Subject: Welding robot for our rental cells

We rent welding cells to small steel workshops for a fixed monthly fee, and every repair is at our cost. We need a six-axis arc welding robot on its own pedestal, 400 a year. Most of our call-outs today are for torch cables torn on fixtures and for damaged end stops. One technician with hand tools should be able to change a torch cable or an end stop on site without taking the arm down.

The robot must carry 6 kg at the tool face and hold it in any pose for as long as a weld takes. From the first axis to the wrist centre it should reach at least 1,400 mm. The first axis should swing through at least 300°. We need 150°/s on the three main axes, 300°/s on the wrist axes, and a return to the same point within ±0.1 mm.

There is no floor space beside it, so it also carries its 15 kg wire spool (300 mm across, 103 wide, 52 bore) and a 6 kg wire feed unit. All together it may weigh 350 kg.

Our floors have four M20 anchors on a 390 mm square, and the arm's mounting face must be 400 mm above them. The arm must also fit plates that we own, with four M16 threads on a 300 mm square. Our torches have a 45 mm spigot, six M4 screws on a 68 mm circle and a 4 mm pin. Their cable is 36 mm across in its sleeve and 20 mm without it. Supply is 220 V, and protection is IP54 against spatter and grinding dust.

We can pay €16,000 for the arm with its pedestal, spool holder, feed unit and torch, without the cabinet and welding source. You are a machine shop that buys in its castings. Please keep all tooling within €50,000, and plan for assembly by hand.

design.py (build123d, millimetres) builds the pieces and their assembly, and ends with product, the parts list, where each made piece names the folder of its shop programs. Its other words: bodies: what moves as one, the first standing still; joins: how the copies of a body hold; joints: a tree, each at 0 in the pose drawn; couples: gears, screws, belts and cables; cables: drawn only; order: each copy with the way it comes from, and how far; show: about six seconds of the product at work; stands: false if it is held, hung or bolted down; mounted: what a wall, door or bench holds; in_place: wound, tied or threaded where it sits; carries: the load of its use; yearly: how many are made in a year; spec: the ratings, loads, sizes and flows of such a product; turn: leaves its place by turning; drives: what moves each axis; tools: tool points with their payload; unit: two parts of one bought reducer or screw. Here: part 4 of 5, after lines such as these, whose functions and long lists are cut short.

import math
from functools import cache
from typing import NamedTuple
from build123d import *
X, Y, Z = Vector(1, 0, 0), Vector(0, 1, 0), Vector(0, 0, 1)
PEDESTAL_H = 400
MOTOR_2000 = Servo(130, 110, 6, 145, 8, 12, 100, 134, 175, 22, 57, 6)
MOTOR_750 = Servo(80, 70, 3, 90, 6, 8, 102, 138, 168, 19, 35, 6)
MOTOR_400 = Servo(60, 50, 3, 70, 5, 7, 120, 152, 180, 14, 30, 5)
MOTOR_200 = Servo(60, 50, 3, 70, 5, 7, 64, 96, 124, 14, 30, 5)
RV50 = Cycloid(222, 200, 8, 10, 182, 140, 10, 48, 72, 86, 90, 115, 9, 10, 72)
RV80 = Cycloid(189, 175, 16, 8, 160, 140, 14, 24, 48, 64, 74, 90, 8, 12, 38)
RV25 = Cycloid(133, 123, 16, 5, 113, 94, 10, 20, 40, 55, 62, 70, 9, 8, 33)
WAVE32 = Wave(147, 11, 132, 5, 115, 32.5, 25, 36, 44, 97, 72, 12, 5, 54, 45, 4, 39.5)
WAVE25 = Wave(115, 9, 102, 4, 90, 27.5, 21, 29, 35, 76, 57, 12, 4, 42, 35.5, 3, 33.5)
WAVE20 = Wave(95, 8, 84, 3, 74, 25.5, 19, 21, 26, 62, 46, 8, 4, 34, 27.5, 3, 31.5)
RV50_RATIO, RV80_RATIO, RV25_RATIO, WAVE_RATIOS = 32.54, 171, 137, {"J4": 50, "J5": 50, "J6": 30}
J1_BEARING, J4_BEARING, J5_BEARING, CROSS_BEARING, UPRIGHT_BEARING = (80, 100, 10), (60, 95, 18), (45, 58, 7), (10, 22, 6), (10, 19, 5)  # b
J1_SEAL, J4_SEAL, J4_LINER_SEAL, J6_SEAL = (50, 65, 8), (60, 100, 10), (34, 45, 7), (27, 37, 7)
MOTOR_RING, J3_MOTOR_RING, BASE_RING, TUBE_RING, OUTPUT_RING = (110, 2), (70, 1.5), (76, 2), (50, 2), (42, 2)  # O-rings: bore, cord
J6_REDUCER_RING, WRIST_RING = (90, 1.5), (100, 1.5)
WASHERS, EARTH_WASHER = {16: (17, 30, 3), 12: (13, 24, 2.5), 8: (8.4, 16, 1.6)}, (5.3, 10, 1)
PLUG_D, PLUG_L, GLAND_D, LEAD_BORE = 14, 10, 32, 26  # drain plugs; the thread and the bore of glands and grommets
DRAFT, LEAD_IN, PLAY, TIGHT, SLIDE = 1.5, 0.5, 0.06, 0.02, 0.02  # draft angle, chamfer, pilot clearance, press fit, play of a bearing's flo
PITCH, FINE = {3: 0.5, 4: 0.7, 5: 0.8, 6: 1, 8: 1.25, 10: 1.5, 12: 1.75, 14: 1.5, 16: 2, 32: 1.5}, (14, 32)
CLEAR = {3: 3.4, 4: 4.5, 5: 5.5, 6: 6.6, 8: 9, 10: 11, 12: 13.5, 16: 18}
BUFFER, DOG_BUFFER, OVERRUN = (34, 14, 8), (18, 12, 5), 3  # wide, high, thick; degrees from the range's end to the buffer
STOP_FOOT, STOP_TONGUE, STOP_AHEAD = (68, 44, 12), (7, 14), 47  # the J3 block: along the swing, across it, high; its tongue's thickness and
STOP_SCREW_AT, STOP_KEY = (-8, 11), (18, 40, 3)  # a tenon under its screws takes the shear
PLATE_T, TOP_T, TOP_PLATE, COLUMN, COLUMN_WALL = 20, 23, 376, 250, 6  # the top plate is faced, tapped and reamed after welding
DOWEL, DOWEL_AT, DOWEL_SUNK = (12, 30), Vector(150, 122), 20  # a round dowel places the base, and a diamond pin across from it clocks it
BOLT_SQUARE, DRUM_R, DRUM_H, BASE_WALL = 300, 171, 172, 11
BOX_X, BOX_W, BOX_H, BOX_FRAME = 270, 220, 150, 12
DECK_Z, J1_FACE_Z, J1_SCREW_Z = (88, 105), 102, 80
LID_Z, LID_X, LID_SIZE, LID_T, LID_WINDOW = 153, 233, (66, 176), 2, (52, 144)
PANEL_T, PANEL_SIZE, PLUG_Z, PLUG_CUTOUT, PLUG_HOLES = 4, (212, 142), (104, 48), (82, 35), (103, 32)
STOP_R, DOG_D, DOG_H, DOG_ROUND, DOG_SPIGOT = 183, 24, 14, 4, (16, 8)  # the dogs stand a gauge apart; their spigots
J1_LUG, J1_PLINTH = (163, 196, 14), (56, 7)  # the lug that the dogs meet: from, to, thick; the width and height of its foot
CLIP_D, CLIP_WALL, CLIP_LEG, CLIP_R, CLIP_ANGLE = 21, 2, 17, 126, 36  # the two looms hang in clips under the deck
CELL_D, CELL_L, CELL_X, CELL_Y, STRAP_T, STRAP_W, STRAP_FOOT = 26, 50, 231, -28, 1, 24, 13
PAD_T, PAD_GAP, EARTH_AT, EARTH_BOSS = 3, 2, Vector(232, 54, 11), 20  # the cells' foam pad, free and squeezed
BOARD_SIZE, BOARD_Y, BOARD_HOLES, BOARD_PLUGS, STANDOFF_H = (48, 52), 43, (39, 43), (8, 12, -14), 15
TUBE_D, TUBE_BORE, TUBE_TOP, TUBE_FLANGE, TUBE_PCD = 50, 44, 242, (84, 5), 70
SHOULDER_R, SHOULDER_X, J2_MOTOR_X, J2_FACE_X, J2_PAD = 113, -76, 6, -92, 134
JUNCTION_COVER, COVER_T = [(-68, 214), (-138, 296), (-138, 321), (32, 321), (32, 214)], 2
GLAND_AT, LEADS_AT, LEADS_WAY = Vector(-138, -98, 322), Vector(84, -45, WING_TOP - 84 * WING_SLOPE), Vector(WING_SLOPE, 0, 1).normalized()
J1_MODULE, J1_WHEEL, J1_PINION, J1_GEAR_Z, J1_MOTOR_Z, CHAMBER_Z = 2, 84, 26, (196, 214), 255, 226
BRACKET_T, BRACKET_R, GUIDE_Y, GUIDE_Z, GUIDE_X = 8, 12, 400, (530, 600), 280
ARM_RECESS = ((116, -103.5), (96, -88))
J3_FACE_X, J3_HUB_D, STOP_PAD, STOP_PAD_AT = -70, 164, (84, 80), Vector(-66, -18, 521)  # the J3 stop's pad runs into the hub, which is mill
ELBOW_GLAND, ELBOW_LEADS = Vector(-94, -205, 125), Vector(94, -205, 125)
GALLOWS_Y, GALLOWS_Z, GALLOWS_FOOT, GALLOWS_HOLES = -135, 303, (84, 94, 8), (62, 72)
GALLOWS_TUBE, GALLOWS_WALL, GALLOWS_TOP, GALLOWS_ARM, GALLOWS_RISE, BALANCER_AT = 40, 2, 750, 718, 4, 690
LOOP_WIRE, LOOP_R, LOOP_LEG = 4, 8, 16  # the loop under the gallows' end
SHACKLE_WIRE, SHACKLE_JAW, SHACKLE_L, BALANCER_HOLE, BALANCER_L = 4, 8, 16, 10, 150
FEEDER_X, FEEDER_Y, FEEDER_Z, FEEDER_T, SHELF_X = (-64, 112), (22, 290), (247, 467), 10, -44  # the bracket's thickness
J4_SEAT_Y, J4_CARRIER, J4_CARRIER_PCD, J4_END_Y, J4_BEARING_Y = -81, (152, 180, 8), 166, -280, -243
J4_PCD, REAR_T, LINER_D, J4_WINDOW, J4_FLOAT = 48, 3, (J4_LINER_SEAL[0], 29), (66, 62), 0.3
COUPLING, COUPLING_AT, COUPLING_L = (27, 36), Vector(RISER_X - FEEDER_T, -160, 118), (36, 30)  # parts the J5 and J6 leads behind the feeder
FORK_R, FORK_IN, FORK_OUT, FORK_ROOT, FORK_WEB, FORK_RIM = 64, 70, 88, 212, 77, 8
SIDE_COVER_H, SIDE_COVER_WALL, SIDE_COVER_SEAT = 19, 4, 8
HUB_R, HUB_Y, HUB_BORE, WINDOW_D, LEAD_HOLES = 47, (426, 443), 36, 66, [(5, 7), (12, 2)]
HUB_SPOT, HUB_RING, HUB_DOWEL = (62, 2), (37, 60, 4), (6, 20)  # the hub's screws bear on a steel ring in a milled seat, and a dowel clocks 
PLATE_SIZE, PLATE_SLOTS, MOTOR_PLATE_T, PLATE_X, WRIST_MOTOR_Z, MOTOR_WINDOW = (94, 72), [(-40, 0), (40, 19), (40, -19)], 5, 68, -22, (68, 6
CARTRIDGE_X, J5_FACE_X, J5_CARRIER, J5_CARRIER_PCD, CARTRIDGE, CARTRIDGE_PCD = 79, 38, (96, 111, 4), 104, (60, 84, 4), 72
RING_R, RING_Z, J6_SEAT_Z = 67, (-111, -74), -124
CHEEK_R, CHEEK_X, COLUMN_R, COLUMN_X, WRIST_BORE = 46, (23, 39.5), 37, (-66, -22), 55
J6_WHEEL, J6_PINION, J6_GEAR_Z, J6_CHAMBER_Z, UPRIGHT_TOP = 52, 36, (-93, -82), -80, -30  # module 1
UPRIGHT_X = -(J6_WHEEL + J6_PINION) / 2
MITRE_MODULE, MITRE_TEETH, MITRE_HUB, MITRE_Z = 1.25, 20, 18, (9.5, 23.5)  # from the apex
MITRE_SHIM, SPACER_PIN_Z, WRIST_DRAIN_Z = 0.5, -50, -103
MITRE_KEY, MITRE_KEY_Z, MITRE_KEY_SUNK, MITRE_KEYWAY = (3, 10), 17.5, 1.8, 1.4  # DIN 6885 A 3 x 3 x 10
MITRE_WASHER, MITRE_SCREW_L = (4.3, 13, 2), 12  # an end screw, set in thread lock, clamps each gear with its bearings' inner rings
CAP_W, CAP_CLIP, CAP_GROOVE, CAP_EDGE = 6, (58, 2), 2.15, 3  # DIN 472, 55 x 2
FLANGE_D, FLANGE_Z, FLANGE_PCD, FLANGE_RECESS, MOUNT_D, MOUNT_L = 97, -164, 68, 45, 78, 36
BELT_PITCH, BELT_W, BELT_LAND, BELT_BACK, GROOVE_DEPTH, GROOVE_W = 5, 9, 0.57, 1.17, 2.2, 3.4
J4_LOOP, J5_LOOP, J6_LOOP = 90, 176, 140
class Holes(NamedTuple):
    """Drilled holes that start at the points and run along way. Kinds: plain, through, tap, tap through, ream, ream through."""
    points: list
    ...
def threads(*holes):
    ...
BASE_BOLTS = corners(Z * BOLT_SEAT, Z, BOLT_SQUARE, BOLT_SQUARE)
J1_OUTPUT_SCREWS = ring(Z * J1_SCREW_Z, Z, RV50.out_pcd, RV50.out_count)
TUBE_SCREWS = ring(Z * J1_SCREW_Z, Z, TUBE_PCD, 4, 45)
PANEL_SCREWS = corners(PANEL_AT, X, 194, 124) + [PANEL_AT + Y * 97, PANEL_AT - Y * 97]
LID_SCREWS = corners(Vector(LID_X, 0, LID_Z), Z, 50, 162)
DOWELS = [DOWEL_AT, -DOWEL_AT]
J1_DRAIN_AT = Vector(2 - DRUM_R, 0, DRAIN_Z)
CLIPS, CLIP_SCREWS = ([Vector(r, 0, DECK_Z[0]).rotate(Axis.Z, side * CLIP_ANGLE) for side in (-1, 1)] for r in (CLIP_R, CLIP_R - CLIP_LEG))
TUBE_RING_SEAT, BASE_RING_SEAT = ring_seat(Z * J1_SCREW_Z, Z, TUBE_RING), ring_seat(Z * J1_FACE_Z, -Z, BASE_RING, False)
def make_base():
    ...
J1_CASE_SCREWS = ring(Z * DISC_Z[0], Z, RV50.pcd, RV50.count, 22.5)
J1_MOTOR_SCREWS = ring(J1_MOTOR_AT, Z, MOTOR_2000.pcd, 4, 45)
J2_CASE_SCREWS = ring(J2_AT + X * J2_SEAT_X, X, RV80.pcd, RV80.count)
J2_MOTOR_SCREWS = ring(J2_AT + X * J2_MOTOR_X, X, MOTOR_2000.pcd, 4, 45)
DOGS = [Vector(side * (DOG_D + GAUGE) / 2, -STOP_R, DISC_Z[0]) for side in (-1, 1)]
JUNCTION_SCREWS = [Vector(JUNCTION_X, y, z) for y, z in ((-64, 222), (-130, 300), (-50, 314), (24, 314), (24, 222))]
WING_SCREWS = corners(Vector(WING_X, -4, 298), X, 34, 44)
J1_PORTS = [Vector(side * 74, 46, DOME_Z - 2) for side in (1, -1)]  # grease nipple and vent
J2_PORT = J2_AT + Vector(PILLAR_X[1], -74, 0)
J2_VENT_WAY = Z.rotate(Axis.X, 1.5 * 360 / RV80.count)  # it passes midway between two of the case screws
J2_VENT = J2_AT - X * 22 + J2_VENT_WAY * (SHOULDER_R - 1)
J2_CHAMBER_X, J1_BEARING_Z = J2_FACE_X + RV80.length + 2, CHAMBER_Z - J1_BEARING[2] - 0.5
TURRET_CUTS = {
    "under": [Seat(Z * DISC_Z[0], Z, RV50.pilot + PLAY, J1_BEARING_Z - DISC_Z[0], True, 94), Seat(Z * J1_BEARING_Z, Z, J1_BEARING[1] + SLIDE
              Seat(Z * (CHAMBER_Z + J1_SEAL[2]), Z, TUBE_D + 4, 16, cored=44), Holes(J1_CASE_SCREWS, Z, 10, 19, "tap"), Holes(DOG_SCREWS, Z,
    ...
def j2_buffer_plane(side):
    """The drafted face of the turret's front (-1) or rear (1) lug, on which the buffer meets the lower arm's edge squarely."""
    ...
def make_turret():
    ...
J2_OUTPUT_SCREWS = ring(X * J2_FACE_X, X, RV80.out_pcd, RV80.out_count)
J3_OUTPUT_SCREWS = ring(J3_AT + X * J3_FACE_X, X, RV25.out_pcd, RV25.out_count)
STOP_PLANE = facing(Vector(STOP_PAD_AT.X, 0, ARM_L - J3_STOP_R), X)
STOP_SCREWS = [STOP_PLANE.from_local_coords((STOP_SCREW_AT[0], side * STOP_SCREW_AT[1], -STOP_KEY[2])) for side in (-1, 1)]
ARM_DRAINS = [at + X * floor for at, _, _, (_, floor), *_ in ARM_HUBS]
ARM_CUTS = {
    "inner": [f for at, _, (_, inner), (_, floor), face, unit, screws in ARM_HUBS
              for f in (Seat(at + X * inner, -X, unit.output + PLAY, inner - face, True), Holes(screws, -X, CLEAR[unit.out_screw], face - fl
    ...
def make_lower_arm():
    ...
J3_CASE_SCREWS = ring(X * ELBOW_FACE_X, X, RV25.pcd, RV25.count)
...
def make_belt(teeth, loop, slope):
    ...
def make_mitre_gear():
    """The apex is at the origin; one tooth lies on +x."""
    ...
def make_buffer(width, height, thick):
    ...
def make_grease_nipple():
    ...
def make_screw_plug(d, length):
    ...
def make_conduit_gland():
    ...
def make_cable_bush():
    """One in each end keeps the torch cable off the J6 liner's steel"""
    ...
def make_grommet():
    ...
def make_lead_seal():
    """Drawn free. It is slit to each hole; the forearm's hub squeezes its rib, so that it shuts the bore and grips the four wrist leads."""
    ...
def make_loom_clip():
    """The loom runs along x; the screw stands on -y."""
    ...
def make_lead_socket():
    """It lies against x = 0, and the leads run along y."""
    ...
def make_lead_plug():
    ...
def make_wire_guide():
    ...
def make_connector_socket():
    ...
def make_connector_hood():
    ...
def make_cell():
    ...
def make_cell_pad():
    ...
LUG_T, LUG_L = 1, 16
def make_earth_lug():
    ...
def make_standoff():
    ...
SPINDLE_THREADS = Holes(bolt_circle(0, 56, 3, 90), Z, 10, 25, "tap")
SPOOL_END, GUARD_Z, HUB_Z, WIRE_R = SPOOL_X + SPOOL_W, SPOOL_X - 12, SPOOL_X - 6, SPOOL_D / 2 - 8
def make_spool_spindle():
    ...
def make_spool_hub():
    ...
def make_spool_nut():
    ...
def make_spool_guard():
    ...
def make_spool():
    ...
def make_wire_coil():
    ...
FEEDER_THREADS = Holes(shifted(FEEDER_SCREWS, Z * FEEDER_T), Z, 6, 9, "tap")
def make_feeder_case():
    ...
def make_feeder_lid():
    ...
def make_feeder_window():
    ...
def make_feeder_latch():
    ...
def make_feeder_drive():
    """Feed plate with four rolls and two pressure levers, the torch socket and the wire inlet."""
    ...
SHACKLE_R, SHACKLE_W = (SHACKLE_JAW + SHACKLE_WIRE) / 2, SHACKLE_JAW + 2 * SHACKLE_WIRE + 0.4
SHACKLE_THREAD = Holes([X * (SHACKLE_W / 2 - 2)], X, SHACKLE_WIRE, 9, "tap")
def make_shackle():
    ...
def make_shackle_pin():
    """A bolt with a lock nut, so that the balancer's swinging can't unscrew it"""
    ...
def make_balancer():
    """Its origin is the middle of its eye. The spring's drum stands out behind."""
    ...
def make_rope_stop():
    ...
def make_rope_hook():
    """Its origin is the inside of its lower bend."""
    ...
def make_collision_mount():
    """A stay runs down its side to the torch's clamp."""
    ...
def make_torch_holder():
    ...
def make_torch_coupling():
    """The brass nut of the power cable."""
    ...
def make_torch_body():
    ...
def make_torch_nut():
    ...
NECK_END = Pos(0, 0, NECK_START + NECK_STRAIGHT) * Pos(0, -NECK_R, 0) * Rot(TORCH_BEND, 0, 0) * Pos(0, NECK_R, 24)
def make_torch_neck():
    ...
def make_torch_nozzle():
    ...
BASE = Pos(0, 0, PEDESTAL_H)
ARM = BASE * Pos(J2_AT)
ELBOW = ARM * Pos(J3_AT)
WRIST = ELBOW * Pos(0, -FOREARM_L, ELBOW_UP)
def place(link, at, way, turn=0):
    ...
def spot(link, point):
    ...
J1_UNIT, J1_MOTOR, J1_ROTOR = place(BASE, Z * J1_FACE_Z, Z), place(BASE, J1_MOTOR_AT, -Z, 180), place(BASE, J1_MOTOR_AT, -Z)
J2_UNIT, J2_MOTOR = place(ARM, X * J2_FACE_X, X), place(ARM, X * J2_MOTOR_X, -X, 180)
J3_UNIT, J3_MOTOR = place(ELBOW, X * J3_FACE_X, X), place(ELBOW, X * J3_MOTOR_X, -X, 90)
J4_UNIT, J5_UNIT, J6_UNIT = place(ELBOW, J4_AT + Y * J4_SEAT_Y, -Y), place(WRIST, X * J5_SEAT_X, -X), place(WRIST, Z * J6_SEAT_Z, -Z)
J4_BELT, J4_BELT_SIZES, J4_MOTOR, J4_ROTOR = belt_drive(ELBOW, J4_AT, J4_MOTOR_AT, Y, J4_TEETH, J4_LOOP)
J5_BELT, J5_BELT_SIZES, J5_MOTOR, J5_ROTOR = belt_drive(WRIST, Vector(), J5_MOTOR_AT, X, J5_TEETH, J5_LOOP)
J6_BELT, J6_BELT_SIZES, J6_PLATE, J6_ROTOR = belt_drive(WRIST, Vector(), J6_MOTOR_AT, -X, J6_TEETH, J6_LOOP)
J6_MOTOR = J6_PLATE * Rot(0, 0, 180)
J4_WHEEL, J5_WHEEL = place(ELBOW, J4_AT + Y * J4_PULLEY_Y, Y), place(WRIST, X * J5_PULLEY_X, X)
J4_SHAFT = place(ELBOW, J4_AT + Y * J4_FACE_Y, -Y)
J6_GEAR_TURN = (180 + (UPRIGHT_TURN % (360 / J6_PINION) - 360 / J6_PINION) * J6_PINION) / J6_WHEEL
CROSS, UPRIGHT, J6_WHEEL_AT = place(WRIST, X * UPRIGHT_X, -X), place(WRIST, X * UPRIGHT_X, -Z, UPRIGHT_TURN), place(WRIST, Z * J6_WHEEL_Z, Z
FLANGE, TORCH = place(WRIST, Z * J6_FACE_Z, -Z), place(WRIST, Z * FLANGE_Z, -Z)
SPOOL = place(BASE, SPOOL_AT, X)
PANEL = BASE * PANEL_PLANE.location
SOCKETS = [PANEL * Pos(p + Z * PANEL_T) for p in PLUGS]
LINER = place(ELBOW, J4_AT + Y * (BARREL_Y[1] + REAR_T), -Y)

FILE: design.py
POST = ELBOW * Pos(0, GALLOWS_Y, GALLOWS_Z + GALLOWS_FOOT[2])
JIB = POST * Pos(0, 0, POST_L) * Rot(GALLOWS_RISE - 90, 0, 0)
LOOP = JIB * Pos(0, GALLOWS_TUBE / 2, BALANCER_AT) * Rot(90, 0, 0)
# The balancer hangs free: the shackle swings fore and aft on the loop, and the balancer sideways on the shackle's pin, so that it lines up with its rope
SWING = Pos(spot(LOOP, -Z * (LOOP_LEG + LOOP_R)))
SHACKLE = SWING * Pos(0, 0, (LOOP_WIRE - SHACKLE_WIRE) / 2 - SHACKLE_L) * Rot(0, 0, 90)
BALANCER = Pos(spot(SHACKLE, Z * (SHACKLE_WIRE - BALANCER_HOLE) / 2))
ROPE_STOP_Z, ROPE_HOOK_Z = -262, -335
BOARD_Z = LID_Z - STANDOFF_H
BOARD = place(BASE, Vector(CELL_X, BOARD_Y, BOARD_Z), -Z)


def heads(link, points, way, grip=0):
    """Screws that point along way, their heads a grip before the points."""
    return [place(link, p - way * grip, way * -1) for p in points]


def through(link, holes, back=False):
    """Screws in the holes of a piece, from where the holes start or from their far end."""
    return heads(link, holes.points, holes.way * (-1 if back else 1), holes.depth * back)


PLATES = (J4_MOTOR, J5_MOTOR, J6_PLATE)
MOTOR_FLANGE_SCREWS = bolt_circle(0, MOTOR_200.pcd, 4, 45)
SLOT_POINTS = [Vector(*p) for p in PLATE_SLOTS]
SCREWS = {  # socket cap screws of class 12.9, set with thread locker: thread, length, places
    "Base bolt": (16, 55, heads(BASE, BASE_BOLTS, -Z, WASHERS[16][2])),
    "J1 output screw": (10, 40, heads(BASE, J1_OUTPUT_SCREWS, Z)),
    "Tube screw": (4, 12, heads(BASE, TUBE_SCREWS, Z, TUBE_FLANGE[1])),
    "Panel screw": (5, 12, heads(BASE, PANEL_SCREWS, -X, PANEL_T)),
    "Socket screw": (4, 8, heads(PANEL, PANEL_HOLES[1].points, -Z, PANEL_T + 4)),
    "Earth screw": (5, 10, heads(BASE, [EARTH_AT], -Z, LUG_T + EARTH_WASHER[2])),  # zinc plated, and set dry
    "Clip screw": (5, 10, heads(BASE, CLIP_SCREWS, Z, CLIP_WALL)),
    "Lid screw": (5, 10, heads(BASE, LID_SCREWS, -Z, LID_T)),
    "Clamp screw": (3, 8, heads(BASE, STRAP_SCREWS, -Z, LID_T)),
    "Standoff screw": (3, 8, heads(BASE, STANDOFFS, -Z, LID_T)),
    "Board screw": (3, 8, heads(BASE, STANDOFFS, Z, LID_Z - BOARD_Z + BOARD_T)),
    "Centre gear screw": (5, 20, through(BASE * Pos(0, 0, J1_WHEEL_Z), CENTRE_GEAR_HOLES[0])),
    "J1 case screw": (10, 40, heads(BASE, J1_CASE_SCREWS, Z, RV50.seat_z - RV50.flange_z)),
    "Dog screw": (8, 25, heads(BASE, DOGS, Z, DOG_WEB - DOG_SUNK)),
    "J1 motor screw": (8, 25, heads(BASE, J1_MOTOR_SCREWS, -Z, MOTOR_2000.flange)),
    "Pinion screw": (6, 16, [J1_ROTOR * Pos(0, 0, PINION_Z[2] + 3)]),
    "J2 case screw": (8, 40, heads(BASE, J2_CASE_SCREWS, X, RV80.seat_z - RV80.flange_z)),
    "J2 output screw": (12, 30, heads(ARM, J2_OUTPUT_SCREWS, X, J2_FACE_X - ARM_RECESS[0][1] + WASHERS[12][2])),
    "J2 motor screw": (8, 25, heads(BASE, J2_MOTOR_SCREWS, -X, MOTOR_2000.flange)),
    "Stop screw": (8, 25, heads(ARM, STOP_SCREWS, -X, STOP_WEB + STOP_KEY[2])),
    "Input gear screw": (6, 25, [at * Pos(0, 0, m.shaft_length + 1 + INPUT_WEB) for at, m in ((J2_MOTOR, MOTOR_2000), (J3_MOTOR, MOTOR_750))]),
    "Turret cover screw": (5, 10, heads(BASE, JUNCTION_SCREWS, X, COVER_T)),
    "Spool bracket screw": (10, 25, heads(BASE, WING_SCREWS, -X, BRACKET_T)),
    "Spindle screw": (10, 30, heads(BASE, SPINDLE_SCREWS, X)),
    "J3 case screw": (5, 30, heads(ELBOW, J3_CASE_SCREWS, X, RV25.seat_z - RV25.flange_z)),
    "J3 output screw": (8, 30, heads(ARM, J3_OUTPUT_SCREWS, X, J3_FACE_X - ARM_RECESS[1][1] + WASHERS[8][2])),
    "J3 motor screw": (6, 20, heads(ELBOW, J3_MOTOR_SCREWS, -X, MOTOR_750.flange)),
    "J4 case screw": (5, 20, heads(J4_UNIT, J4_CARRIER_HOLES[0].points, -Z, WAVE32.thick)),
    "J4 shaft screw": (5, 16, through(J4_SHAFT, J4_SHAFT_HOLES[0], True)),
    "J4 carrier screw": (6, 20, heads(ELBOW, J4_CARRIER_SCREWS, -Y, J4_CARRIER[2])),
    "J4 pulley screw": (4, 12, through(J4_WHEEL, J4_PULLEY[1][0])),
    "Motor flange screw": (5, 12, [s for at in PLATES for s in heads(at, MOTOR_FLANGE_SCREWS, Z, MOTOR_200.flange)]),
    "Motor plate screw": (4, 12, [s for at in PLATES for s in heads(at, SLOT_POINTS, -Z, MOTOR_PLATE_T)]),
    "Rear plate screw": (4, 10, heads(ELBOW, REAR_SCREWS, -Y, REAR_T)),
    "Liner screw": (3, 8, through(LINER, J4_LINER_HOLES[0])),
    "Coupling screw": (4, 35, heads(ELBOW, COUPLING_SCREWS, X, COUPLING[0])),
    "Feeder bracket screw": (8, 25, heads(ELBOW, TAIL_SCREWS, -Z, FEEDER_T)),
    "Feeder screw": (6, 16, heads(ELBOW, FEEDER_SCREWS, Z)),
    "Gallows screw": (8, 20, heads(ELBOW, GALLOWS_SCREWS, -Z, GALLOWS_FOOT[2])),
    "Forearm screw": (6, 30, heads(WRIST, J4_SCREWS, Y, HUB_RING[2])),
    "J5 case screw": (3, 16, heads(J5_UNIT, J5_CARRIER_HOLES[0].points, -Z, WAVE20.thick)),
    "J5 carrier screw": (3, 12, heads(WRIST, J5_CARRIER_SCREWS, -X, J5_CARRIER[2])),
    "J5 pulley screw": (3, 10, through(J5_WHEEL, J5_PULLEY[1][0])),
    "J5 output screw": (4, 16, heads(WRIST, J5_OUTPUT_SCREWS, X, J5_FACE_X - CHEEK_SEAT_X)),
    "Cartridge screw": (4, 12, heads(WRIST, CARTRIDGE_SCREWS, X, CARTRIDGE[2])),
    "Left cover screw": (4, 16, heads(WRIST, COVER_SCREWS, -X, FORK_OUT + SIDE_COVER_SEAT)),

    "Right cover screw": (4, 16, heads(WRIST, COVER_SCREWS, X, FORK_OUT + SIDE_COVER_SEAT)),
    "J6 case screw": (4, 30, heads(WRIST, J6_CASE_SCREWS[:-3], Z, J6_RING_H + WAVE25.thick)),
    "J6 ring screw": (4, 16, heads(WRIST, J6_CASE_SCREWS[-3:], Z, J6_RING_H + WAVE25.thick)),
    "Lobe screw": (4, 20, heads(WRIST, LOBE_SCREWS, Z, J6_RING_H)),
    "J6 gear screw": (3, 10, through(J6_WHEEL_AT, J6_GEAR_HOLES[0])),
    "Flange screw": (4, 16, through(FLANGE, FLANGE_HOLES[-3])),
    "Torch screw": (4, 45, heads(TORCH, bolt_circle(0, FLANGE_PCD, 6, 15), -Z, MOUNT_L))}


def screws(name):
    d, length, places = SCREWS[name]
    return [at * make_screw(d, length) for at in places]


def at_each(places, piece):
    return [at * piece for at in places]


def in_seat(link, seat):
    return place(link, seat.at, seat.way)


def under_heads(name):
    """A washer for each screw."""
    d, _, places = SCREWS[name]
    return at_each([at * Pos(0, 0, -WASHERS[d][2]) for at in places], make_ring(*WASHERS[d]))


CELL_Z = LID_Z - PAD_GAP - CELL_D / 2
# Each gear room has its nipple on the motor's side and its plug on the output's, so that fresh grease drives the old through it
NIPPLES = [place(BASE, J1_PORTS[0], Z), place(BASE, J2_PORT, X), place(ELBOW, J3_PORT, X), place(WRIST, WRIST_NIPPLE_AT, -Y)]
DRAINS = [place(ARM, p, -X) for p in ARM_DRAINS]
PORTS = [place(BASE, J1_PORTS[1], Z), place(WRIST, WRIST_DRAIN_AT, -X), place(WRIST, WRIST_VENT_AT, Z), place(BASE, J2_VENT, J2_VENT_WAY)]
STOP = ARM * STOP_PLANE.location
DOG_BUFFER_Z = (DRUM_H - BOX_H + J1_PLINTH[1] - 1) / 2  # over the box, in the middle of the lug
DOG_BUFFERS = [place(BASE, Vector(STOP_R, side * J1_LUG[2] / 2, BOX_H) + (Z * DOG_BUFFER_Z).rotate(Axis.X, side * DRAFT), (Y * side).rotate(Axis.X, side * DRAFT)) for side in (-1, 1)]
BUFFERS = [*[BASE * j2_buffer_plane(side).location for side in (-1, 1)],
           *[place(STOP, Vector(side * STOP_TONGUE[0] / 2 - STOP_AHEAD, 0, STOP_FOOT[2] + STOP_TONGUE[1] - BUFFER[1] / 2), X * side) for side in (-1, 1)]]
MITRES = (CROSS, UPRIGHT)
CROSS_BEARINGS = [CROSS * Pos(0, 0, z) for z in CROSS_Z]
UPRIGHT_BEARINGS = [UPRIGHT * Pos(0, 0, z) for z in (-UPRIGHT_TOP, UPRIGHT_Z[0] - UPRIGHT_BEARING[2])]
SET_SCREWS = [place(at, Vector(0, 11, PULLEY_THREAD.points[0].Z), Y) for at in (J4_ROTOR, J5_ROTOR, J6_ROTOR)]
LINKS = {"base": BASE, "turret": BASE, "lower arm": ARM, "elbow": ELBOW, "balancer": BALANCER, "forearm": WRIST, "wrist": WRIST, "flange": WRIST}
UP, DOWN, LEFT, RIGHT, FRONT, REAR = (0, 0, 1), (0, 0, -1), (1, 0, 0), (-1, 0, 0), (0, -1, 0), (0, 1, 0)
TIED = [("balancer", (0, -12, ROPE_HOOK_Z - 25), (0, 1, -1)), ("balancer", (12, 18, -440), (0.25, 0, -1)), ("elbow", (40, 552, 170), (0.25, -0.2, -1)),  # the supply bundle's ties; it hangs by the first
        ("turret", (125, 330, 880), (0.1, -0.05, -1)), ("turret", (126, 320, 720), DOWN), ("turret", (120, 330, 560), (0, 0.2, -1))]

if __name__ == "__main__":
    assembly = Compound(children=[
        Location() * make_floor_plate(),  # Floor plate-1
        Pos(0, 0, PLATE_T) * make_column(),  # Column-1
        Pos(0, 0, PEDESTAL_H - TOP_T) * make_top_plate(),  # Top plate-1
        BASE * make_base(),  # Base-1
        BASE * Pos(DOWELS[0] - Z * DOWEL_SUNK) * make_dowel(*DOWEL),  # Base dowel-1
        place(BASE, DOWELS[1] - Z * DOWEL_SUNK, Z, X.get_angle(DOWEL_AT)) * make_diamond_pin(),  # Diamond pin-1
        *under_heads("Base bolt"),  # Base washer
        PANEL * make_connector_plate(),  # Connector plate-1
        *at_each(SOCKETS, make_connector_socket()),  # Connector socket
        *at_each(SOCKETS, make_connector_hood()),  # Connector hood
        BASE * LID_PLANE.location * make_battery_lid(),  # Battery lid-1
        place(BASE, Vector(CELL_X, CELL_Y, LID_Z), -Z, 90) * make_battery_clamp(),  # Battery clamp-1
        *at_each([place(BASE, Vector(CELL_X - CELL_L / 2, CELL_Y + side * CELL_D / 2, CELL_Z), X) for side in (-1, 1)], make_cell()),  # Backup cell
        place(BASE, Vector(CELL_X, CELL_Y, LID_Z), -Z) * make_cell_pad(),  # Cell pad-1
        BASE * Pos(EARTH_AT) * make_earth_lug(),  # Earth lug-1
        BASE * Pos(EARTH_AT + Z * LUG_T) * make_ring(*EARTH_WASHER),  # Earth washer-1
        *at_each([place(BASE, p, -Z, -90 - side * CLIP_ANGLE) for p, side in zip(CLIPS, (-1, 1))], make_loom_clip()),  # Loom clip
        *at_each([place(BASE, p - Z * STRAP_T, -Z) for p in STRAP_SCREWS], make_nut(3, 5.5, 2.4)),  # Clamp nut
        *at_each([place(BASE, p, -Z) for p in STANDOFFS], make_standoff()),  # Standoff
        BOARD * make_battery_board(),  # Battery board-1
        BASE * Pos(0, 0, J1_SCREW_Z) * make_j1_cable_tube(),  # J1 cable tube-1
        in_seat(BASE, TUBE_RING_SEAT) * make_o_ring(*TUBE_RING),  # Tube O ring-1
        in_seat(BASE, BASE_RING_SEAT) * make_o_ring(*BASE_RING),  # Base O ring-1
        J1_UNIT * make_cycloid_output(RV50),  # J1 reducer output-1
        J1_UNIT * make_cycloid_case(RV50),  # J1 reducer case-1
        J1_UNIT * make_cycloid_seal(RV50),  # J1 oil seal-1
        J1_UNIT * make_cycloid_o_ring(RV50),  # J1 O ring-1
        J1_UNIT * make_cycloid_sleeve(),  # J1 reducer input-1
        BASE * Pos(0, 0, J1_WHEEL_Z) * make_centre_gear(),  # Centre gear-1
        BASE * Pos(0, 0, J1_BEARING_Z) * make_bearing(J1_BEARING, False),  # J1 bearing inner ring-1
        BASE * Pos(0, 0, J1_BEARING_Z) * make_bearing(J1_BEARING, True),  # J1 bearing outer ring-1
        BASE * make_turret(),  # Turret-1
        place(BASE, Z * CHAMBER_Z, Z) * make_lip_seal(*J1_SEAL),  # Tube seal-1
        *at_each([place(BASE, p, -Z) for p in DOGS], make_j1_stop_dog()),  # J1 stop dog
        *at_each(DOG_BUFFERS, make_buffer(*DOG_BUFFER)),  # Dog buffer
        *at_each([J1_MOTOR, J2_MOTOR], make_servo_stator(MOTOR_2000)),  # Large motor stator
        *at_each([J1_MOTOR, J2_MOTOR], make_servo_brake(MOTOR_2000)),  # Large motor brake
        *at_each([J1_MOTOR, J2_MOTOR], make_servo_encoder(MOTOR_2000)),  # Large motor encoder
        *at_each([J1_ROTOR, J2_MOTOR], make_servo_rotor(MOTOR_2000)),  # Large motor rotor
        *at_each([in_seat(BASE, seat) for seat in TURRET_CUTS["rings"]], make_o_ring(*MOTOR_RING)),  # Motor O ring
        J1_ROTOR * make_j1_pinion(),  # J1 pinion-1
        J1_ROTOR * Pos(0, 0, PINION_Z[2]) * make_ring(CLEAR[6], 32, 3),  # Pinion washer-1
        BASE * JUNCTION_PLANE.location * make_turret_cover(),  # Turret cover-1
        *at_each([place(BASE, GLAND_AT, Z), place(ELBOW, ELBOW_GLAND, -X)], make_conduit_gland()),  # Conduit gland
        *at_each([place(BASE, LEADS_AT, LEADS_WAY), place(ELBOW, ELBOW_LEADS, X)], make_grommet()),  # Grommet
        *at_each(NIPPLES, make_grease_nipple()),  # Grease nipple
        place(BASE, J1_DRAIN_AT, -X) * make_screw_plug(PLUG_D, PLUG_L),  # Base drain plug-1
        *at_each(DRAINS, make_screw_plug(PLUG_D, PLUG_L)),  # Drain plug
        *at_each(PORTS, make_screw_plug(6, 6)),  # Port plug
        BASE * make_spool_bracket(),  # Spool bracket-1
        place(BASE, GUIDE_AT + Y * BRACKET_T, Y) * make_wire_guide(),  # Wire guide-1
        SPOOL * make_spool_spindle(),  # Spool spindle-1
        SPOOL * make_spool_hub(),  # Spool hub-1
        SPOOL * make_spool_guard(),  # Spool guard-1
        SPOOL * make_spool_nut(),  # Spool nut-1
        SPOOL * make_spool(),  # Spool-1
        SPOOL * make_wire_coil(),  # Welding wire-1
        J2_UNIT * make_cycloid_case(RV80),  # J2 reducer case-1
        J2_UNIT * make_cycloid_output(RV80),  # J2 reducer output-1
        J2_UNIT * make_cycloid_seal(RV80),  # J2 oil seal-1
        J2_UNIT * make_cycloid_o_ring(RV80),  # J2 O ring-1
        J2_MOTOR * make_input_gear(RV80, MOTOR_2000),  # J2 reducer input-1
        ARM * make_lower_arm(),  # Lower arm-1
        *at_each([in_seat(ARM, seat) for seat in ARM_CUTS["rings"]], make_o_ring(*OUTPUT_RING)),  # Output O ring
        *under_heads("J2 output screw"),  # J2 output washer
        *under_heads("J3 output screw"),  # J3 output washer
        STOP * make_stop_block(),  # Stop block-1
        *at_each(BUFFERS, make_buffer(*BUFFER)),  # Buffer
        J3_UNIT * make_cycloid_case(RV25),  # J3 reducer case-1
        J3_UNIT * make_cycloid_output(RV25),  # J3 reducer output-1
        J3_UNIT * make_cycloid_seal(RV25),  # J3 oil seal-1
        J3_UNIT * make_cycloid_o_ring(RV25),  # J3 O ring-1
        J3_MOTOR * make_input_gear(RV25, MOTOR_750),  # J3 reducer input-1
        ELBOW * make_elbow_housing(),  # Elbow housing-1
        in_seat(ELBOW, J3_RING_SEAT) * make_o_ring(*J3_MOTOR_RING),  # J3 motor O ring-1
        J3_MOTOR * make_servo_stator(MOTOR_750),  # J3 motor stator-1
        J3_MOTOR * make_servo_brake(MOTOR_750),  # J3 motor brake-1
        J3_MOTOR * make_j3_encoder(),  # J3 motor encoder-1
        J3_MOTOR * make_servo_rotor(MOTOR_750),  # J3 motor rotor-1
        J4_MOTOR * make_servo_stator(MOTOR_400),  # J4 motor stator-1
        J4_MOTOR * make_servo_brake(MOTOR_400),  # J4 motor brake-1
        J4_MOTOR * make_servo_encoder(MOTOR_400),  # J4 motor encoder-1
        J4_ROTOR * make_servo_rotor(MOTOR_400),  # J4 motor rotor-1
        *at_each([J5_MOTOR, J6_MOTOR], make_servo_stator(MOTOR_200)),  # Wrist motor stator
        *at_each([J5_MOTOR, J6_MOTOR], make_servo_brake(MOTOR_200)),  # Wrist motor brake
        *at_each([J5_MOTOR, J6_MOTOR], make_servo_encoder(MOTOR_200)),  # Wrist motor encoder
        *at_each([J5_ROTOR, J6_ROTOR], make_servo_rotor(MOTOR_200)),  # Wrist motor rotor
        *at_each(PLATES, make_motor_plate()),  # Motor plate
        *at_each([J4_ROTOR, J5_ROTOR, J6_ROTOR], make_motor_pulley()),  # Motor pulley
        *at_each(SET_SCREWS, make_set_screw()),  # Set screw
        J4_BELT * make_belt(*J4_BELT_SIZES),  # J4 belt-1
        J5_BELT * make_belt(*J5_BELT_SIZES),  # J5 belt-1
        J6_BELT * make_belt(*J6_BELT_SIZES),  # J6 belt-1
        J4_UNIT * make_j4_carrier(),  # J4 carrier-1
        J4_UNIT * make_wave_housing(WAVE32),  # J4 reducer housing-1
        J4_UNIT * make_wave_output(WAVE32),  # J4 reducer output-1
        J4_UNIT * make_wave_input(WAVE32),  # J4 reducer input-1
        J4_WHEEL * make_j4_pulley(),  # J4 pulley-1
        J4_SHAFT * make_j4_shaft(),  # J4 shaft-1
        J4_SHAFT * Pos(0, 0, J4_SHAFT_STEP) * make_bearing(J4_BEARING, False),  # J4 bearing inner ring-1
        J4_SHAFT * Pos(0, 0, J4_SHAFT_STEP) * make_bearing(J4_BEARING, True),  # J4 bearing outer ring-1
        J4_SHAFT * Pos(0, 0, J4_SHAFT_STEP + J4_BEARING[2] + 2) * make_lip_seal(*J4_SEAL),  # J4 oil seal-1
        ELBOW * REAR_PLANE.location * make_rear_plate(),  # Rear plate-1
        LINER * make_j4_liner(),  # J4 liner-1
        place(J4_SHAFT, Z * J4_LINER_SEAL[2], -Z) * make_lip_seal(*J4_LINER_SEAL),  # J4 liner seal-1
        ELBOW * Pos(COUPLING_AT) * make_lead_socket(),  # Lead socket-1
        ELBOW * Pos(COUPLING_AT) * make_lead_plug(),  # Lead plug-1
        ELBOW * make_feeder_bracket(),  # Feeder bracket-1
        ELBOW * make_feeder_case(),  # Feeder case-1
        ELBOW * make_feeder_lid(),  # Feeder lid-1
        ELBOW * make_feeder_window(),  # Feeder window-1
        ELBOW * make_feeder_drive(),  # Feeder drive-1
        place(ELBOW, Vector(FEEDER_X[1], FEEDER_Y[0] + 20, FEEDER_Z[0] + 48), X) * make_feeder_latch(),  # Feeder front latch-1
        place(ELBOW, Vector(FEEDER_X[1], FEEDER_Y[1] - 20, FEEDER_Z[0] + 48), X) * make_feeder_latch(),  # Feeder rear latch-1
        ELBOW * Pos(0, GALLOWS_Y, GALLOWS_Z) * make_gallows_foot(),  # Gallows foot-1
        POST * make_gallows_post(),  # Gallows post-1
        JIB * make_gallows_arm(),  # Gallows arm-1
        LOOP * make_gallows_loop(),  # Gallows loop-1
        SHACKLE * make_shackle(),  # Shackle-1
        SHACKLE * make_shackle_pin(),  # Shackle pin-1
        place(SHACKLE, X * SHACKLE_W / 2, X) * make_nut(SHACKLE_WIRE, 7, 5),  # Shackle nut-1
        BALANCER * make_balancer(),  # Spring balancer-1
        BALANCER * Pos(0, 0, ROPE_STOP_Z) * make_rope_stop(),  # Rope stop-1
        BALANCER * Pos(0, 0, ROPE_HOOK_Z) * Rot(0, 0, 90) * make_rope_hook(),  # Rope hook-1
        WRIST * make_forearm(),  # Forearm-1
        place(WRIST, J4_DOWEL_AT - Y * HUB_DOWEL[1] / 2, Y) * make_dowel(*HUB_DOWEL),  # Forearm dowel-1
        place(WRIST, Y * HUB_Y[0], -Y) * make_forearm_ring(),  # Forearm ring-1
        place(WRIST, Y * (HUB_Y[0] - HUB_RING[2]), -Y) * make_lead_seal(),  # Lead seal-1
        place(WRIST, Y * FORK_ROOT, Y) * make_window_cap(),  # Window cap-1
        WRIST * Pos(FORK_OUT, 0, 0) * make_left_cover(),  # Left cover-1
        WRIST * Pos(-FORK_OUT, 0, 0) * make_right_cover(),  # Right cover-1
        J5_UNIT * make_j5_carrier(),  # J5 carrier-1
        J5_UNIT * make_wave_housing(WAVE20),  # J5 reducer housing-1
        J5_UNIT * Rot(0, 0, 22.5) * make_wave_output(WAVE20),  # J5 reducer output-1
        J5_UNIT * make_wave_input(WAVE20),  # J5 reducer input-1
        J5_WHEEL * make_j5_pulley(),  # J5 pulley-1
        CROSS * make_mitre_cartridge(),  # Mitre cartridge-1
        CROSS * Pos(0, 0, NOSE_Z[0]) * make_bearing(J5_BEARING, False),  # J5 bearing inner ring-1
        CROSS * Pos(0, 0, NOSE_Z[0]) * make_bearing(J5_BEARING, True),  # J5 bearing outer ring-1
        CROSS * make_j6_cross_shaft(),  # J6 cross shaft-1
        *at_each(CROSS_BEARINGS, make_bearing(CROSS_BEARING, False)),  # Cross bearing inner ring
        *at_each(CROSS_BEARINGS, make_bearing(CROSS_BEARING, True)),  # Cross bearing outer ring
        CROSS_BEARINGS[0] * Pos(0, 0, CROSS_BEARING[2]) * make_ring(10.1, 12.6, CROSS_Z[1] - CROSS_Z[0] - CROSS_BEARING[2]),  # Cross sleeve-1
        *at_each(MITRES, make_mitre_gear()),  # Mitre gear
        *at_each([place(at, Vector(KEY_FLOOR, 0, MITRE_KEY_Z), X, 90) for at in MITRES], make_mitre_key()),  # Mitre key
        *at_each([at * Pos(0, 0, MITRE_Z[0] - MITRE_WASHER[2]) for at in MITRES], make_ring(*MITRE_WASHER)),  # Mitre washer
        *at_each([place(at, Z * (MITRE_Z[0] - MITRE_WASHER[2]), -Z) for at in MITRES], make_mitre_screw()),  # Mitre screw
        *at_each([at * Pos(0, 0, MITRE_Z[1]) for at in MITRES], make_ring(10.1, 12.6, MITRE_SHIM)),  # Mitre shim
        UPRIGHT * Pos(0, 0, CROSS_Z[0]) * make_ring(10.1, 12, -UPRIGHT_TOP - CROSS_Z[0]),  # Mitre sleeve-1
        WRIST * make_wrist_housing(),  # Wrist housing-1
        place(WRIST, X * CAP_X, -X) * make_cap(WRIST_BORE, CAP_W),  # Wrist cap-1
        place(WRIST, X * CAP_X, X) * make_cap_circlip(),  # Cap circlip-1
        UPRIGHT * make_j6_pinion_shaft(),  # J6 pinion shaft-1
        *at_each(UPRIGHT_BEARINGS, make_bearing(UPRIGHT_BEARING, False)),  # Pinion bearing inner ring
        *at_each(UPRIGHT_BEARINGS, make_bearing(UPRIGHT_BEARING, True)),  # Pinion bearing outer ring
        UPRIGHT_BEARINGS[0] * Pos(0, 0, UPRIGHT_BEARING[2]) * make_ring(10.1, 12, SPACER_L),  # Pinion sleeve-1
        place(WRIST, Vector(UPRIGHT_X, 0, UPRIGHT_TOP - UPRIGHT_BEARING[2]), -Z, 180) * make_bearing_spacer(),  # Bearing spacer-1
        place(WRIST, Vector(UPRIGHT_X - SPACER_R + CONE_SUNK - CONE_L, 0, SPACER_PIN_Z), -X) * make_cone_screw(),  # Spacer screw-1
        J6_UNIT * make_j6_ring(),  # J6 ring-1
        WRIST * Pos(0, 0, RING_Z[0]) * make_wrist_o_ring(),  # Wrist O ring-1
        in_seat(J6_UNIT, J6_RING_SEAT) * make_o_ring(*J6_REDUCER_RING),  # J6 reducer O ring-1
        J6_UNIT * make_wave_housing(WAVE25),  # J6 reducer housing-1
        J6_UNIT * make_wave_output(WAVE25),  # J6 reducer output-1
        J6_UNIT * Rot(0, 0, -J6_GEAR_TURN) * make_wave_input(WAVE25),  # J6 reducer input-1
        J6_WHEEL_AT * make_j6_gear(),  # J6 gear-1

        WRIST * make_j6_liner(),  # J6 liner-1
        WRIST * Pos(0, 0, BUSH_Z[2]) * make_circlip(),  # Liner circlip-1
        *at_each([place(WRIST, Z * BUSH_Z[3], Z), place(WRIST, Z * BUSH_Z[0], -Z)], make_cable_bush()),  # Cable bush
        FLANGE * make_tool_flange(),  # Tool flange-1
        FLANGE * Pos(0, 0, J6_SEAL_Z[0]) * make_lip_seal(*J6_SEAL),  # J6 oil seal-1
        FLANGE * make_o_ring(*OUTPUT_RING),  # Flange O ring-1
        TORCH * Pos(TORCH_PIN_AT - Z * TORCH_PIN[1] / 2) * make_dowel(*TORCH_PIN),  # Torch dowel-1
        TORCH * make_collision_mount(),  # Collision mount-1
        TORCH * make_torch_holder(),  # Torch holder-1
        TORCH * make_torch_coupling(),  # Torch coupling-1
        TORCH * make_torch_body(),  # Torch body-1
        TORCH * make_torch_nut(),  # Torch nut-1
        TORCH * make_torch_neck(),  # Torch neck-1
        TORCH * NECK_END * make_torch_nozzle(),  # Torch nozzle-1
        *screws("Base bolt"),  # Base bolt
        *screws("J1 output screw"),  # J1 output screw
        *screws("Tube screw"),  # Tube screw
        *screws("Panel screw"),  # Panel screw
        *screws("Socket screw"),  # Socket screw
        *screws("Earth screw"),  # Earth screw
        *screws("Clip screw"),  # Clip screw
        *screws("Lid screw"),  # Lid screw
        *screws("Clamp screw"),  # Clamp screw
        *screws("Standoff screw"),  # Standoff screw
        *screws("Board screw"),  # Board screw
        *screws("Centre gear screw"),  # Centre gear screw
        *screws("J1 case screw"),  # J1 case screw
        *screws("Dog screw"),  # Dog screw
        *screws("J1 motor screw"),  # J1 motor screw
        *screws("Pinion screw"),  # Pinion screw
        *screws("J2 case screw"),  # J2 case screw
        *screws("J2 output screw"),  # J2 output screw
        *screws("J2 motor screw"),  # J2 motor screw
        *screws("Stop screw"),  # Stop screw
        *screws("Input gear screw"),  # Input gear screw
        *screws("Turret cover screw"),  # Turret cover screw
        *screws("Spool bracket screw"),  # Spool bracket screw
        *screws("Spindle screw"),  # Spindle screw
        *screws("J3 case screw"),  # J3 case screw
        *screws("J3 output screw"),  # J3 output screw
        *screws("J3 motor screw"),  # J3 motor screw
        *screws("J4 case screw"),  # J4 case screw
        *screws("J4 shaft screw"),  # J4 shaft screw
        *screws("J4 carrier screw"),  # J4 carrier screw
        *screws("J4 pulley screw"),  # J4 pulley screw
        *screws("Motor flange screw"),  # Motor flange screw
        *screws("Motor plate screw"),  # Motor plate screw
        *screws("Rear plate screw"),  # Rear plate screw
        *screws("Liner screw"),  # Liner screw
        *screws("Coupling screw"),  # Coupling screw
        *screws("Feeder bracket screw"),  # Feeder bracket screw
        *screws("Feeder screw"),  # Feeder screw
        *screws("Gallows screw"),  # Gallows screw
        *screws("Forearm screw"),  # Forearm screw
        *screws("J5 case screw"),  # J5 case screw
        *screws("J5 carrier screw"),  # J5 carrier screw
        *screws("J5 pulley screw"),  # J5 pulley screw
        *screws("J5 output screw"),  # J5 output screw
        *screws("Cartridge screw"),  # Cartridge screw
        *screws("Left cover screw"),  # Left cover screw
        *screws("Right cover screw"),  # Right cover screw
        *screws("J6 case screw"),  # J6 case screw
        *screws("J6 ring screw"),  # J6 ring screw
        *screws("Lobe screw"),  # Lobe screw
        *screws("J6 gear screw"),  # J6 gear screw
        *screws("Flange screw"),  # Flange screw
        *screws("Torch screw"),  # Torch screw
    ])


# ---------------------------------------------------------------- the product

YELLOW, BLACK, GREY, PALE = "#f9b500 paint", "#2b2d30 paint", "#53575d paint", "#b9bdb6 paint"
IRON, CAST_ALU, ALU, STEEL, GEAR_STEEL = "ductile iron", "aluminium A356", "aluminium 6061-T6", "mild steel S235", "case-hardening steel 16MnCr5"
MADE = {
    "Floor plate": (STEEL, BLACK), "Column": (STEEL, BLACK), "Top plate": (STEEL, BLACK), "Base": (IRON, BLACK), "Connector plate": (STEEL, BLACK), "Battery lid": (STEEL, PALE),
    "Battery clamp": ("steel DC01", "zinc steel"), "Battery board": ("FR4", "green"), "Stop block": (STEEL, YELLOW), "J1 stop dog": (STEEL, YELLOW), "J1 cable tube": ("steel C45", "blackened steel"),
    "Centre gear": (GEAR_STEEL, "steel"), "J1 pinion": (GEAR_STEEL, "steel"), "Turret": (IRON, YELLOW), "Turret cover": (STEEL, PALE), "Spool bracket": (STEEL, BLACK), "Lower arm": (CAST_ALU, YELLOW),
    "Elbow housing": (CAST_ALU, YELLOW), "Motor plate": (STEEL, "zinc steel"), "J4 carrier": (ALU, "aluminium"), "J4 pulley": (ALU, "aluminium"), "J4 shaft": ("steel C45", "blackened steel"),
    "Rear plate": ("aluminium 5052-H32", YELLOW), "J4 liner": ("steel C45", "blackened steel"), "Feeder bracket": (STEEL, GREY),
    "Gallows foot": (STEEL, YELLOW), "Gallows post": (STEEL, YELLOW), "Gallows arm": (STEEL, YELLOW), "Forearm": (CAST_ALU, YELLOW), "Left cover": (CAST_ALU, GREY), "Right cover": (CAST_ALU, GREY),
    "J5 carrier": (ALU, YELLOW), "J5 pulley": (ALU, "aluminium"), "Mitre cartridge": (ALU, "aluminium"), "J6 cross shaft": ("alloy steel 42CrMo4", "steel"), "Wrist housing": (CAST_ALU, YELLOW),
    "J6 pinion shaft": ("alloy steel 42CrMo4", "steel"), "Bearing spacer": ("steel C45", "steel"), "J6 ring": (ALU, "black anodised aluminium"), "J6 gear": (GEAR_STEEL, "steel"),
    "J6 liner": ("steel C45", "blackened steel"), "Tool flange": ("steel C45", "blackened steel"), "Forearm ring": ("steel C45", "blackened steel"), "Gallows loop": (STEEL, YELLOW)}


def bought(name, material, finish, grams, threads=()):
    return {"bought": name, "material": material, "finish": finish, "grams": grams, **({"threads": threads} if threads else {})}


def stud(d, start, end, pitch=None):
    return [{"male": True, "d": d, "pitch": pitch or PITCH[d], "from": Z * start, "to": Z * end}]


def servo_pieces(name, rating, m, grams, in_grease=False):
    """A motor whose shaft stands in a gear room has an oil seal, which keeps the grease from its bearing and brake."""
    sold = f"AC servo motor 220 V {rating}, frame {m.frame}, with {'shaft oil seal, ' if in_grease else ''}24 V spring brake and 17-bit multi-turn absolute encoder"
    return {f"{name} stator": bought(sold, "steel", "#1c1d20 paint", 0.58 * grams), f"{name} brake": bought(sold, "steel", "#1c1d20 paint", 0.18 * grams),
            f"{name} encoder": bought(sold, "aluminium", "#1c1d20 paint", 0.04 * grams), f"{name} rotor": bought(sold, "steel", "bright steel", 0.2 * grams, threads(shaft_thread(m)))}


def cycloid_pieces(joint, sold, u, grams, finish, input_threads=()):
    return {f"{joint} reducer case": bought(sold, "alloy steel", finish, 0.42 * grams), f"{joint} reducer output": bought(sold, "alloy steel", "bright steel", 0.53 * grams, threads(output_threads(u))),
            f"{joint} reducer input": bought(sold, "alloy steel", "bright steel", 0.045 * grams, input_threads), f"{joint} oil seal": bought(sold, "rubber NBR", "black rubber", 30), f"{joint} O ring": bought(sold, "rubber NBR", "black rubber", 3)}


def wave_pieces(joint, size, u, grams, finish):
    sold = f"strain wave reducer, hollow unit {size}, {WAVE_RATIOS[joint]} to 1, bore {u.bore}, with crossed roller bearing and oil seals"
    return {f"{joint} reducer housing": bought(sold, "alloy steel", finish, grams[0]), f"{joint} reducer output": bought(sold, "bearing steel", finish, grams[1], threads(wave_threads(u)[0])),
            f"{joint} reducer input": bought(sold, "alloy steel", "bright steel", grams[2], threads(wave_threads(u)[1]))}


def bearing_pieces(name, sold, grams):
    return {f"{name} bearing inner ring": bought(sold, "bearing steel", "bright steel", 0.35 * grams), f"{name} bearing outer ring": bought(sold, "bearing steel", "bright steel", 0.65 * grams)}


FEEDER = "MIG feed unit for robots, four rolls, 24 V 80 W"
WELDING_TORCH = "air-cooled robot MIG torch 350 A for a hollow wrist, with collision mount"
HOLDER = "spool holder for 300 mm spools, with drag brake and clear guard"
WIRE = "spool D300 of welding wire 1.2 mm, 15 kg"
CONNECTOR = "heavy-duty connector size 16B, 40 crimp contacts 16 A and PE, keyed, with two locking levers"
LEAD_COUPLING = "in-line connector for four leads, 24 crimp contacts 5 A, keyed and latched, IP65"
TOOL_BALANCER, D_SHACKLE = "spring balancer 3 to 5 kg with top eye, rope stop and hook", "D shackle 4 mm, bolt type, 100 kg"
BOUGHT = {
    **servo_pieces("Large motor", "2 kW 6.4 N m", MOTOR_2000, 8200, in_grease=True), **servo_pieces("J3 motor", "750 W 2.4 N m", MOTOR_750, 3100, in_grease=True),
    **servo_pieces("J4 motor", "400 W 1.27 N m", MOTOR_400, 1900), **servo_pieces("Wrist motor", "200 W 0.64 N m", MOTOR_200, 1300),
    **cycloid_pieces("J1", f"cycloidal reducer, hollow size 50, {RV50_RATIO} to 1, 490 N m, with angular contact bearings", RV50, 14600, "grey steel", threads(SLEEVE_THREADS)),
    **cycloid_pieces("J2", f"cycloidal reducer, compact size 80, {RV80_RATIO} to 1, 784 N m, with angular contact bearings", RV80, 9300, "grey steel"),
    **cycloid_pieces("J3", f"cycloidal reducer, compact size 25, {RV25_RATIO} to 1, 245 N m, with angular contact bearings", RV25, 3800, YELLOW),
    **wave_pieces("J4", 32, WAVE32, (3060, 900, 400), "grey steel"), **wave_pieces("J5", 20, WAVE20, (938, 276, 120), YELLOW), **wave_pieces("J6", 25, WAVE25, (1428, 420, 200), "blackened steel"),
    **bearing_pieces("J1", "ball bearing 6816, 80 x 100 x 10", 150), **bearing_pieces("J4", "ball bearing 6012-2RS, 60 x 95 x 18", 420), **bearing_pieces("J5", "ball bearing 6809-2RS, 45 x 58 x 7", 40),
    **bearing_pieces("Cross", "ball bearing 6900-2RS C3, 10 x 22 x 6", 9), **bearing_pieces("Pinion", "ball bearing 6800 C3, 10 x 19 x 5", 5),  # their press fits take up the wider clearance
    **{f"{joint} belt": bought(f"timing belt HTD 5M, 9 wide, endless, {loop * BELT_PITCH} long", "rubber CR", "black rubber", 0.18 * loop) for joint, loop in (("J4", J4_LOOP), ("J5", J5_LOOP), ("J6", J6_LOOP))},
    "Motor pulley": bought("timing pulley HTD 5M, 24 teeth, flanged, bore 14 with keyway", "aluminium", "aluminium", 40, threads(PULLEY_THREAD)),
    "Mitre gear": bought("mitre gear, module 1.25, 20 teeth, hardened, bore 10 with keyway", "steel", "blackened steel", 22),
    "Mitre key": bought("parallel key DIN6885 A 3 x 3 x 10, steel C45", "steel", "bright steel", 0.7), "Mitre screw": {"bought": f"ISO7380 M4x{MITRE_SCREW_L}"},
    "Mitre washer": bought("hardened shaft end washer {} x {} x {}".format(*MITRE_WASHER), "steel", "blackened steel", 1.9),
    **{name: bought(f"O-ring {bore} x {cord}", "rubber NBR", "black rubber", round(0.003 * (bore + cord) * cord ** 2, 1))
       for name, (bore, cord) in (("Tube O ring", TUBE_RING), ("Base O ring", BASE_RING), ("Motor O ring", MOTOR_RING), ("Output O ring", OUTPUT_RING), ("J3 motor O ring", J3_MOTOR_RING),
                                  ("Wrist O ring", WRIST_RING), ("J6 reducer O ring", J6_REDUCER_RING), ("Flange O ring", OUTPUT_RING))},
    "Base washer": {"bought": "ISO7089 M16"}, "J2 output washer": {"bought": "ISO7089 M12", "finish": YELLOW}, "J3 output washer": {"bought": "ISO7089 M8", "finish": YELLOW},
    "Mitre shim": bought("shim 10.1 x 12.6 x 0.5", "steel", "bright steel", 0.2), "Mitre sleeve": bought("spacer sleeve 10.1 x 12 x 6", "steel", "bright steel", 1.5),  # shims of 0.2 to 0.8 set the mitres' backlash
    "Cross sleeve": bought("spacer sleeve 10.1 x 12.6 x 4.5", "steel", "bright steel", 1.6), "Pinion sleeve": bought("spacer sleeve 10.1 x 12 x 40", "steel", "bright steel", 10),
    "Cell pad": bought("self-adhesive foam tape 24 x 3", "foam", "black rubber", 1), "Earth lug": bought("ring terminal M5 for 4 mm2", "copper", "tin", 2),
    "Earth washer": bought("serrated lock washer DIN 6798 A, M5", "spring steel", "zinc steel", 0.3), "Loom clip": bought(f"rubber-lined P-clip {CLIP_D}", "steel", "zinc steel", 8),
    "Set screw": {"bought": "ISO4026 M4x4"}, "Clamp nut": {"bought": "ISO4032 M3"},
    "Base dowel": {"bought": "ISO2338 {}x{}".format(*DOWEL)}, "Torch dowel": {"bought": "ISO2338 {}x{}".format(*TORCH_PIN)},
    "Diamond pin": bought("diamond dowel pin {} m6 x {}, hardened and ground".format(*DOWEL), "steel", "bright steel", 23), "Forearm dowel": bought("hardened dowel pin {} m6 x {}, steel, ISO 8734".format(*HUB_DOWEL), "steel", "bright steel", 4.4),
    "Cap circlip": bought("internal circlip DIN 472, 55 x 2", "spring steel", "blackened steel", 8.3),
    "Spacer screw": bought(f"set screw with cone point ISO 4027 M5 x {CONE_L}", "steel", "blackened steel", 1.3, stud(5, 0, 2 - CONE_L)), "Liner circlip": bought("external circlip DIN 471, 30 x 1.5", "spring steel", "blackened steel", 3.3),
    "Pinion washer": bought("shaft end washer 6.6 x 32 x 3", "steel", "blackened steel", 18),
    "Standoff": bought("hexagon standoff M3 x 15, tapped through", "brass", "brass", 2, threads(Holes([Vector()], Z, 3, STANDOFF_H))),
    **{name: bought("radial shaft seal {} x {} x {}".format(*size), "rubber NBR", "black rubber", grams)
       for name, size, grams in (("Tube seal", J1_SEAL, 15), ("J4 oil seal", J4_SEAL, 50), ("J4 liner seal", J4_LINER_SEAL, 7), ("J6 oil seal", J6_SEAL, 5))},
    "Wrist cap": bought("sealing cap 55 x 6", "rubber NBR", YELLOW, 14), "Window cap": bought("rubber hole plug for a 66 mm hole", "rubber NBR", YELLOW, 16),
    **{name: bought("polyurethane buffer pad {} x {} x {}, 90 Shore A".format(*size), "TPU", YELLOW, grams) for name, size, grams in (("Buffer", BUFFER, 5), ("Dog buffer", DOG_BUFFER, 1.2))},
    "Grease nipple": bought("grease nipple M6", "steel", "zinc steel", 3, stud(6, 0.5, -6)), "Port plug": bought("taper screw plug M6", "steel", "zinc steel", 1, stud(6, 0, -6)),
    **{name: bought("taper screw plug DIN 906 M14 x 1.5", "steel", finish, 9, stud(PLUG_D, 0, -PLUG_L)) for name, finish in (("Base drain plug", BLACK), ("Drain plug", YELLOW))},
    "Conduit gland": bought("gland for 36 mm conduit, thread M32 x 1.5", "PA6", "black plastic", 35, stud(GLAND_D, 0, -10)), "Grommet": bought("rubber grommet for a 32 mm hole", "rubber EPDM", "black rubber", 5),
    "Lead seal": bought(f"slit sealing insert for a {HUB_BORE} mm bore, two leads of 7 and two of 4.5", "rubber EPDM", "black rubber", 15),
    "Lead socket": bought(LEAD_COUPLING, "PBT-GF30", "black plastic", 35), "Lead plug": bought(LEAD_COUPLING, "PBT-GF30", "black plastic", 25),
    "Cable bush": bought(f"push-in cable grommet for a {BUSH_BORE} mm hole, bore {CABLE_BUSH[0]}", "silicone", "black rubber", 2.5),
    "Wire guide": bought("insulated wire conduit coupling M12", "PA6", "black plastic", 12, stud(12, 0, -12)),
    "Connector socket": bought(CONNECTOR, "aluminium", "#9aa0a6 paint", 190), "Connector hood": bought(CONNECTOR, "aluminium", "#9aa0a6 paint", 260),
    "Backup cell": bought("lithium cell ER26500 3.6 V with leads and plug", "steel", "blue plastic", 55),
    "Spool spindle": bought(HOLDER, "steel", "zinc steel", 750, threads(SPINDLE_THREADS)), "Spool guard": bought(HOLDER, "PC", "clear", 850),
    "Spool hub": bought(HOLDER, "PA6", "#d8d8d0 plastic", 250, stud(48, SPOOL_END, SPOOL_END + 20, 3)),
    "Spool nut": bought("spool hub nut M48 x 3", "PA6", "black plastic", 60, [{"male": False, "d": 48, "pitch": 3, "from": Z * SPOOL_END, "to": Z * (SPOOL_END + 18)}]),
    "Spool": bought(WIRE, "PS", "black plastic", 700), "Welding wire": bought(WIRE, "steel", "copper", 15000),
    "Feeder case": bought(FEEDER, "steel", "#62676d paint", 3900, threads(FEEDER_THREADS)), "Feeder lid": bought(FEEDER, "steel", PALE, 900), "Feeder window": bought(FEEDER, "PC", "clear", 55),
    "Feeder drive": bought(FEEDER, "aluminium", "aluminium", 1100),
    **{f"Feeder {end} latch": bought(FEEDER, "PA6", "black plastic", 10) for end in ("front", "rear")},
    "Shackle": bought(D_SHACKLE, "stainless steel", "bright steel", 6), "Shackle nut": {"bought": f"ISO10511 M{SHACKLE_WIRE}"},
    "Shackle pin": bought(D_SHACKLE, "stainless steel", "bright steel", 2.5, [{**threads(SHACKLE_THREAD)[0], "male": True}]),
    "Spring balancer": bought(TOOL_BALANCER, "steel", YELLOW, 630), "Rope stop": bought(TOOL_BALANCER, "rubber", "black rubber", 3), "Rope hook": bought(TOOL_BALANCER, "steel", "zinc steel", 7),
    "Collision mount": bought(WELDING_TORCH, "aluminium", "aluminium", 620), "Torch holder": bought(WELDING_TORCH, "PA6", "black plastic", 160), "Torch coupling": bought(WELDING_TORCH, "brass", "brass", 60),
    "Torch body": bought(WELDING_TORCH, "brass", "nickel", 620),
    "Torch nut": bought(WELDING_TORCH, "brass", "brass", 170), "Torch neck": bought(WELDING_TORCH, "copper", "black rubber", 230), "Torch nozzle": bought(WELDING_TORCH, "copper", "nickel", 110)}
COPIES = {**{name: len(row[2]) for name, row in SCREWS.items()}, "Connector socket": 2, "Connector hood": 2, "Backup cell": 2, "Clamp nut": 2, "Standoff": 4, "Base washer": 4, "Loom clip": 2, "J1 stop dog": 2, "Buffer": 4, "Dog buffer": 2, "Cable bush": 2,
          "Drain plug": 2, "Output O ring": 2, "J2 output washer": RV80.out_count, "J3 output washer": RV25.out_count,
          **{f"{name} bearing {ring} ring": 2 for name in ("Cross", "Pinion") for ring in ("inner", "outer")}}
SCREW_FINISH = {"Earth screw": "zinc steel", **dict.fromkeys(("J2 output screw", "J3 case screw", "J3 output screw", "J5 case screw", "J5 output screw", "Dog screw", "Stop screw"), YELLOW)}


def each(names):
    """Copies, from names with commas between: "Pin" is all pins, "Pin-2" the second, "Pin-2-4" the second to the fourth."""
    out = []
    for word in names.split(", "):
        name, *numbers = word.split("-")
        first, last = (int(numbers[0]), int(numbers[-1])) if numbers else (1, COPIES.get(name, 1))
        out += [word] if word.startswith("@") else [f"{name}-{k}" for k in range(first, last + 1)]
    return out


def motor(name, k=1):
    return ", ".join(f"{name} motor {part}-{k}" for part in ("stator", "brake", "encoder"))


def put(names, way=None, travel=60):
    return {"put": each(names), **({"from": way, "travel": travel} if way else {})}


def from_the_side(name, middle, lift, screw=None):
    """Screws, or a screw's washers, that are brought in across the lift, toward the middle, and then run home."""
    outward = [at.position - middle.position for at in SCREWS[screw or name][2]]
    return [{"put": [copy], "path": [lift, (v - v.project_to_line(lift)).normalized() * 250]} for copy, v in zip(each(name), outward)]


def group(name, *steps):
    return {"group": name, "steps": list(steps)}


def hinge(name, on, moves, at, axis, travel=None, **more):
    return {"name": name, "type": "hinge", "on": on, "moves": moves, "at": at.position, "axis": axis, **({"range": travel} if travel else {}), **more}
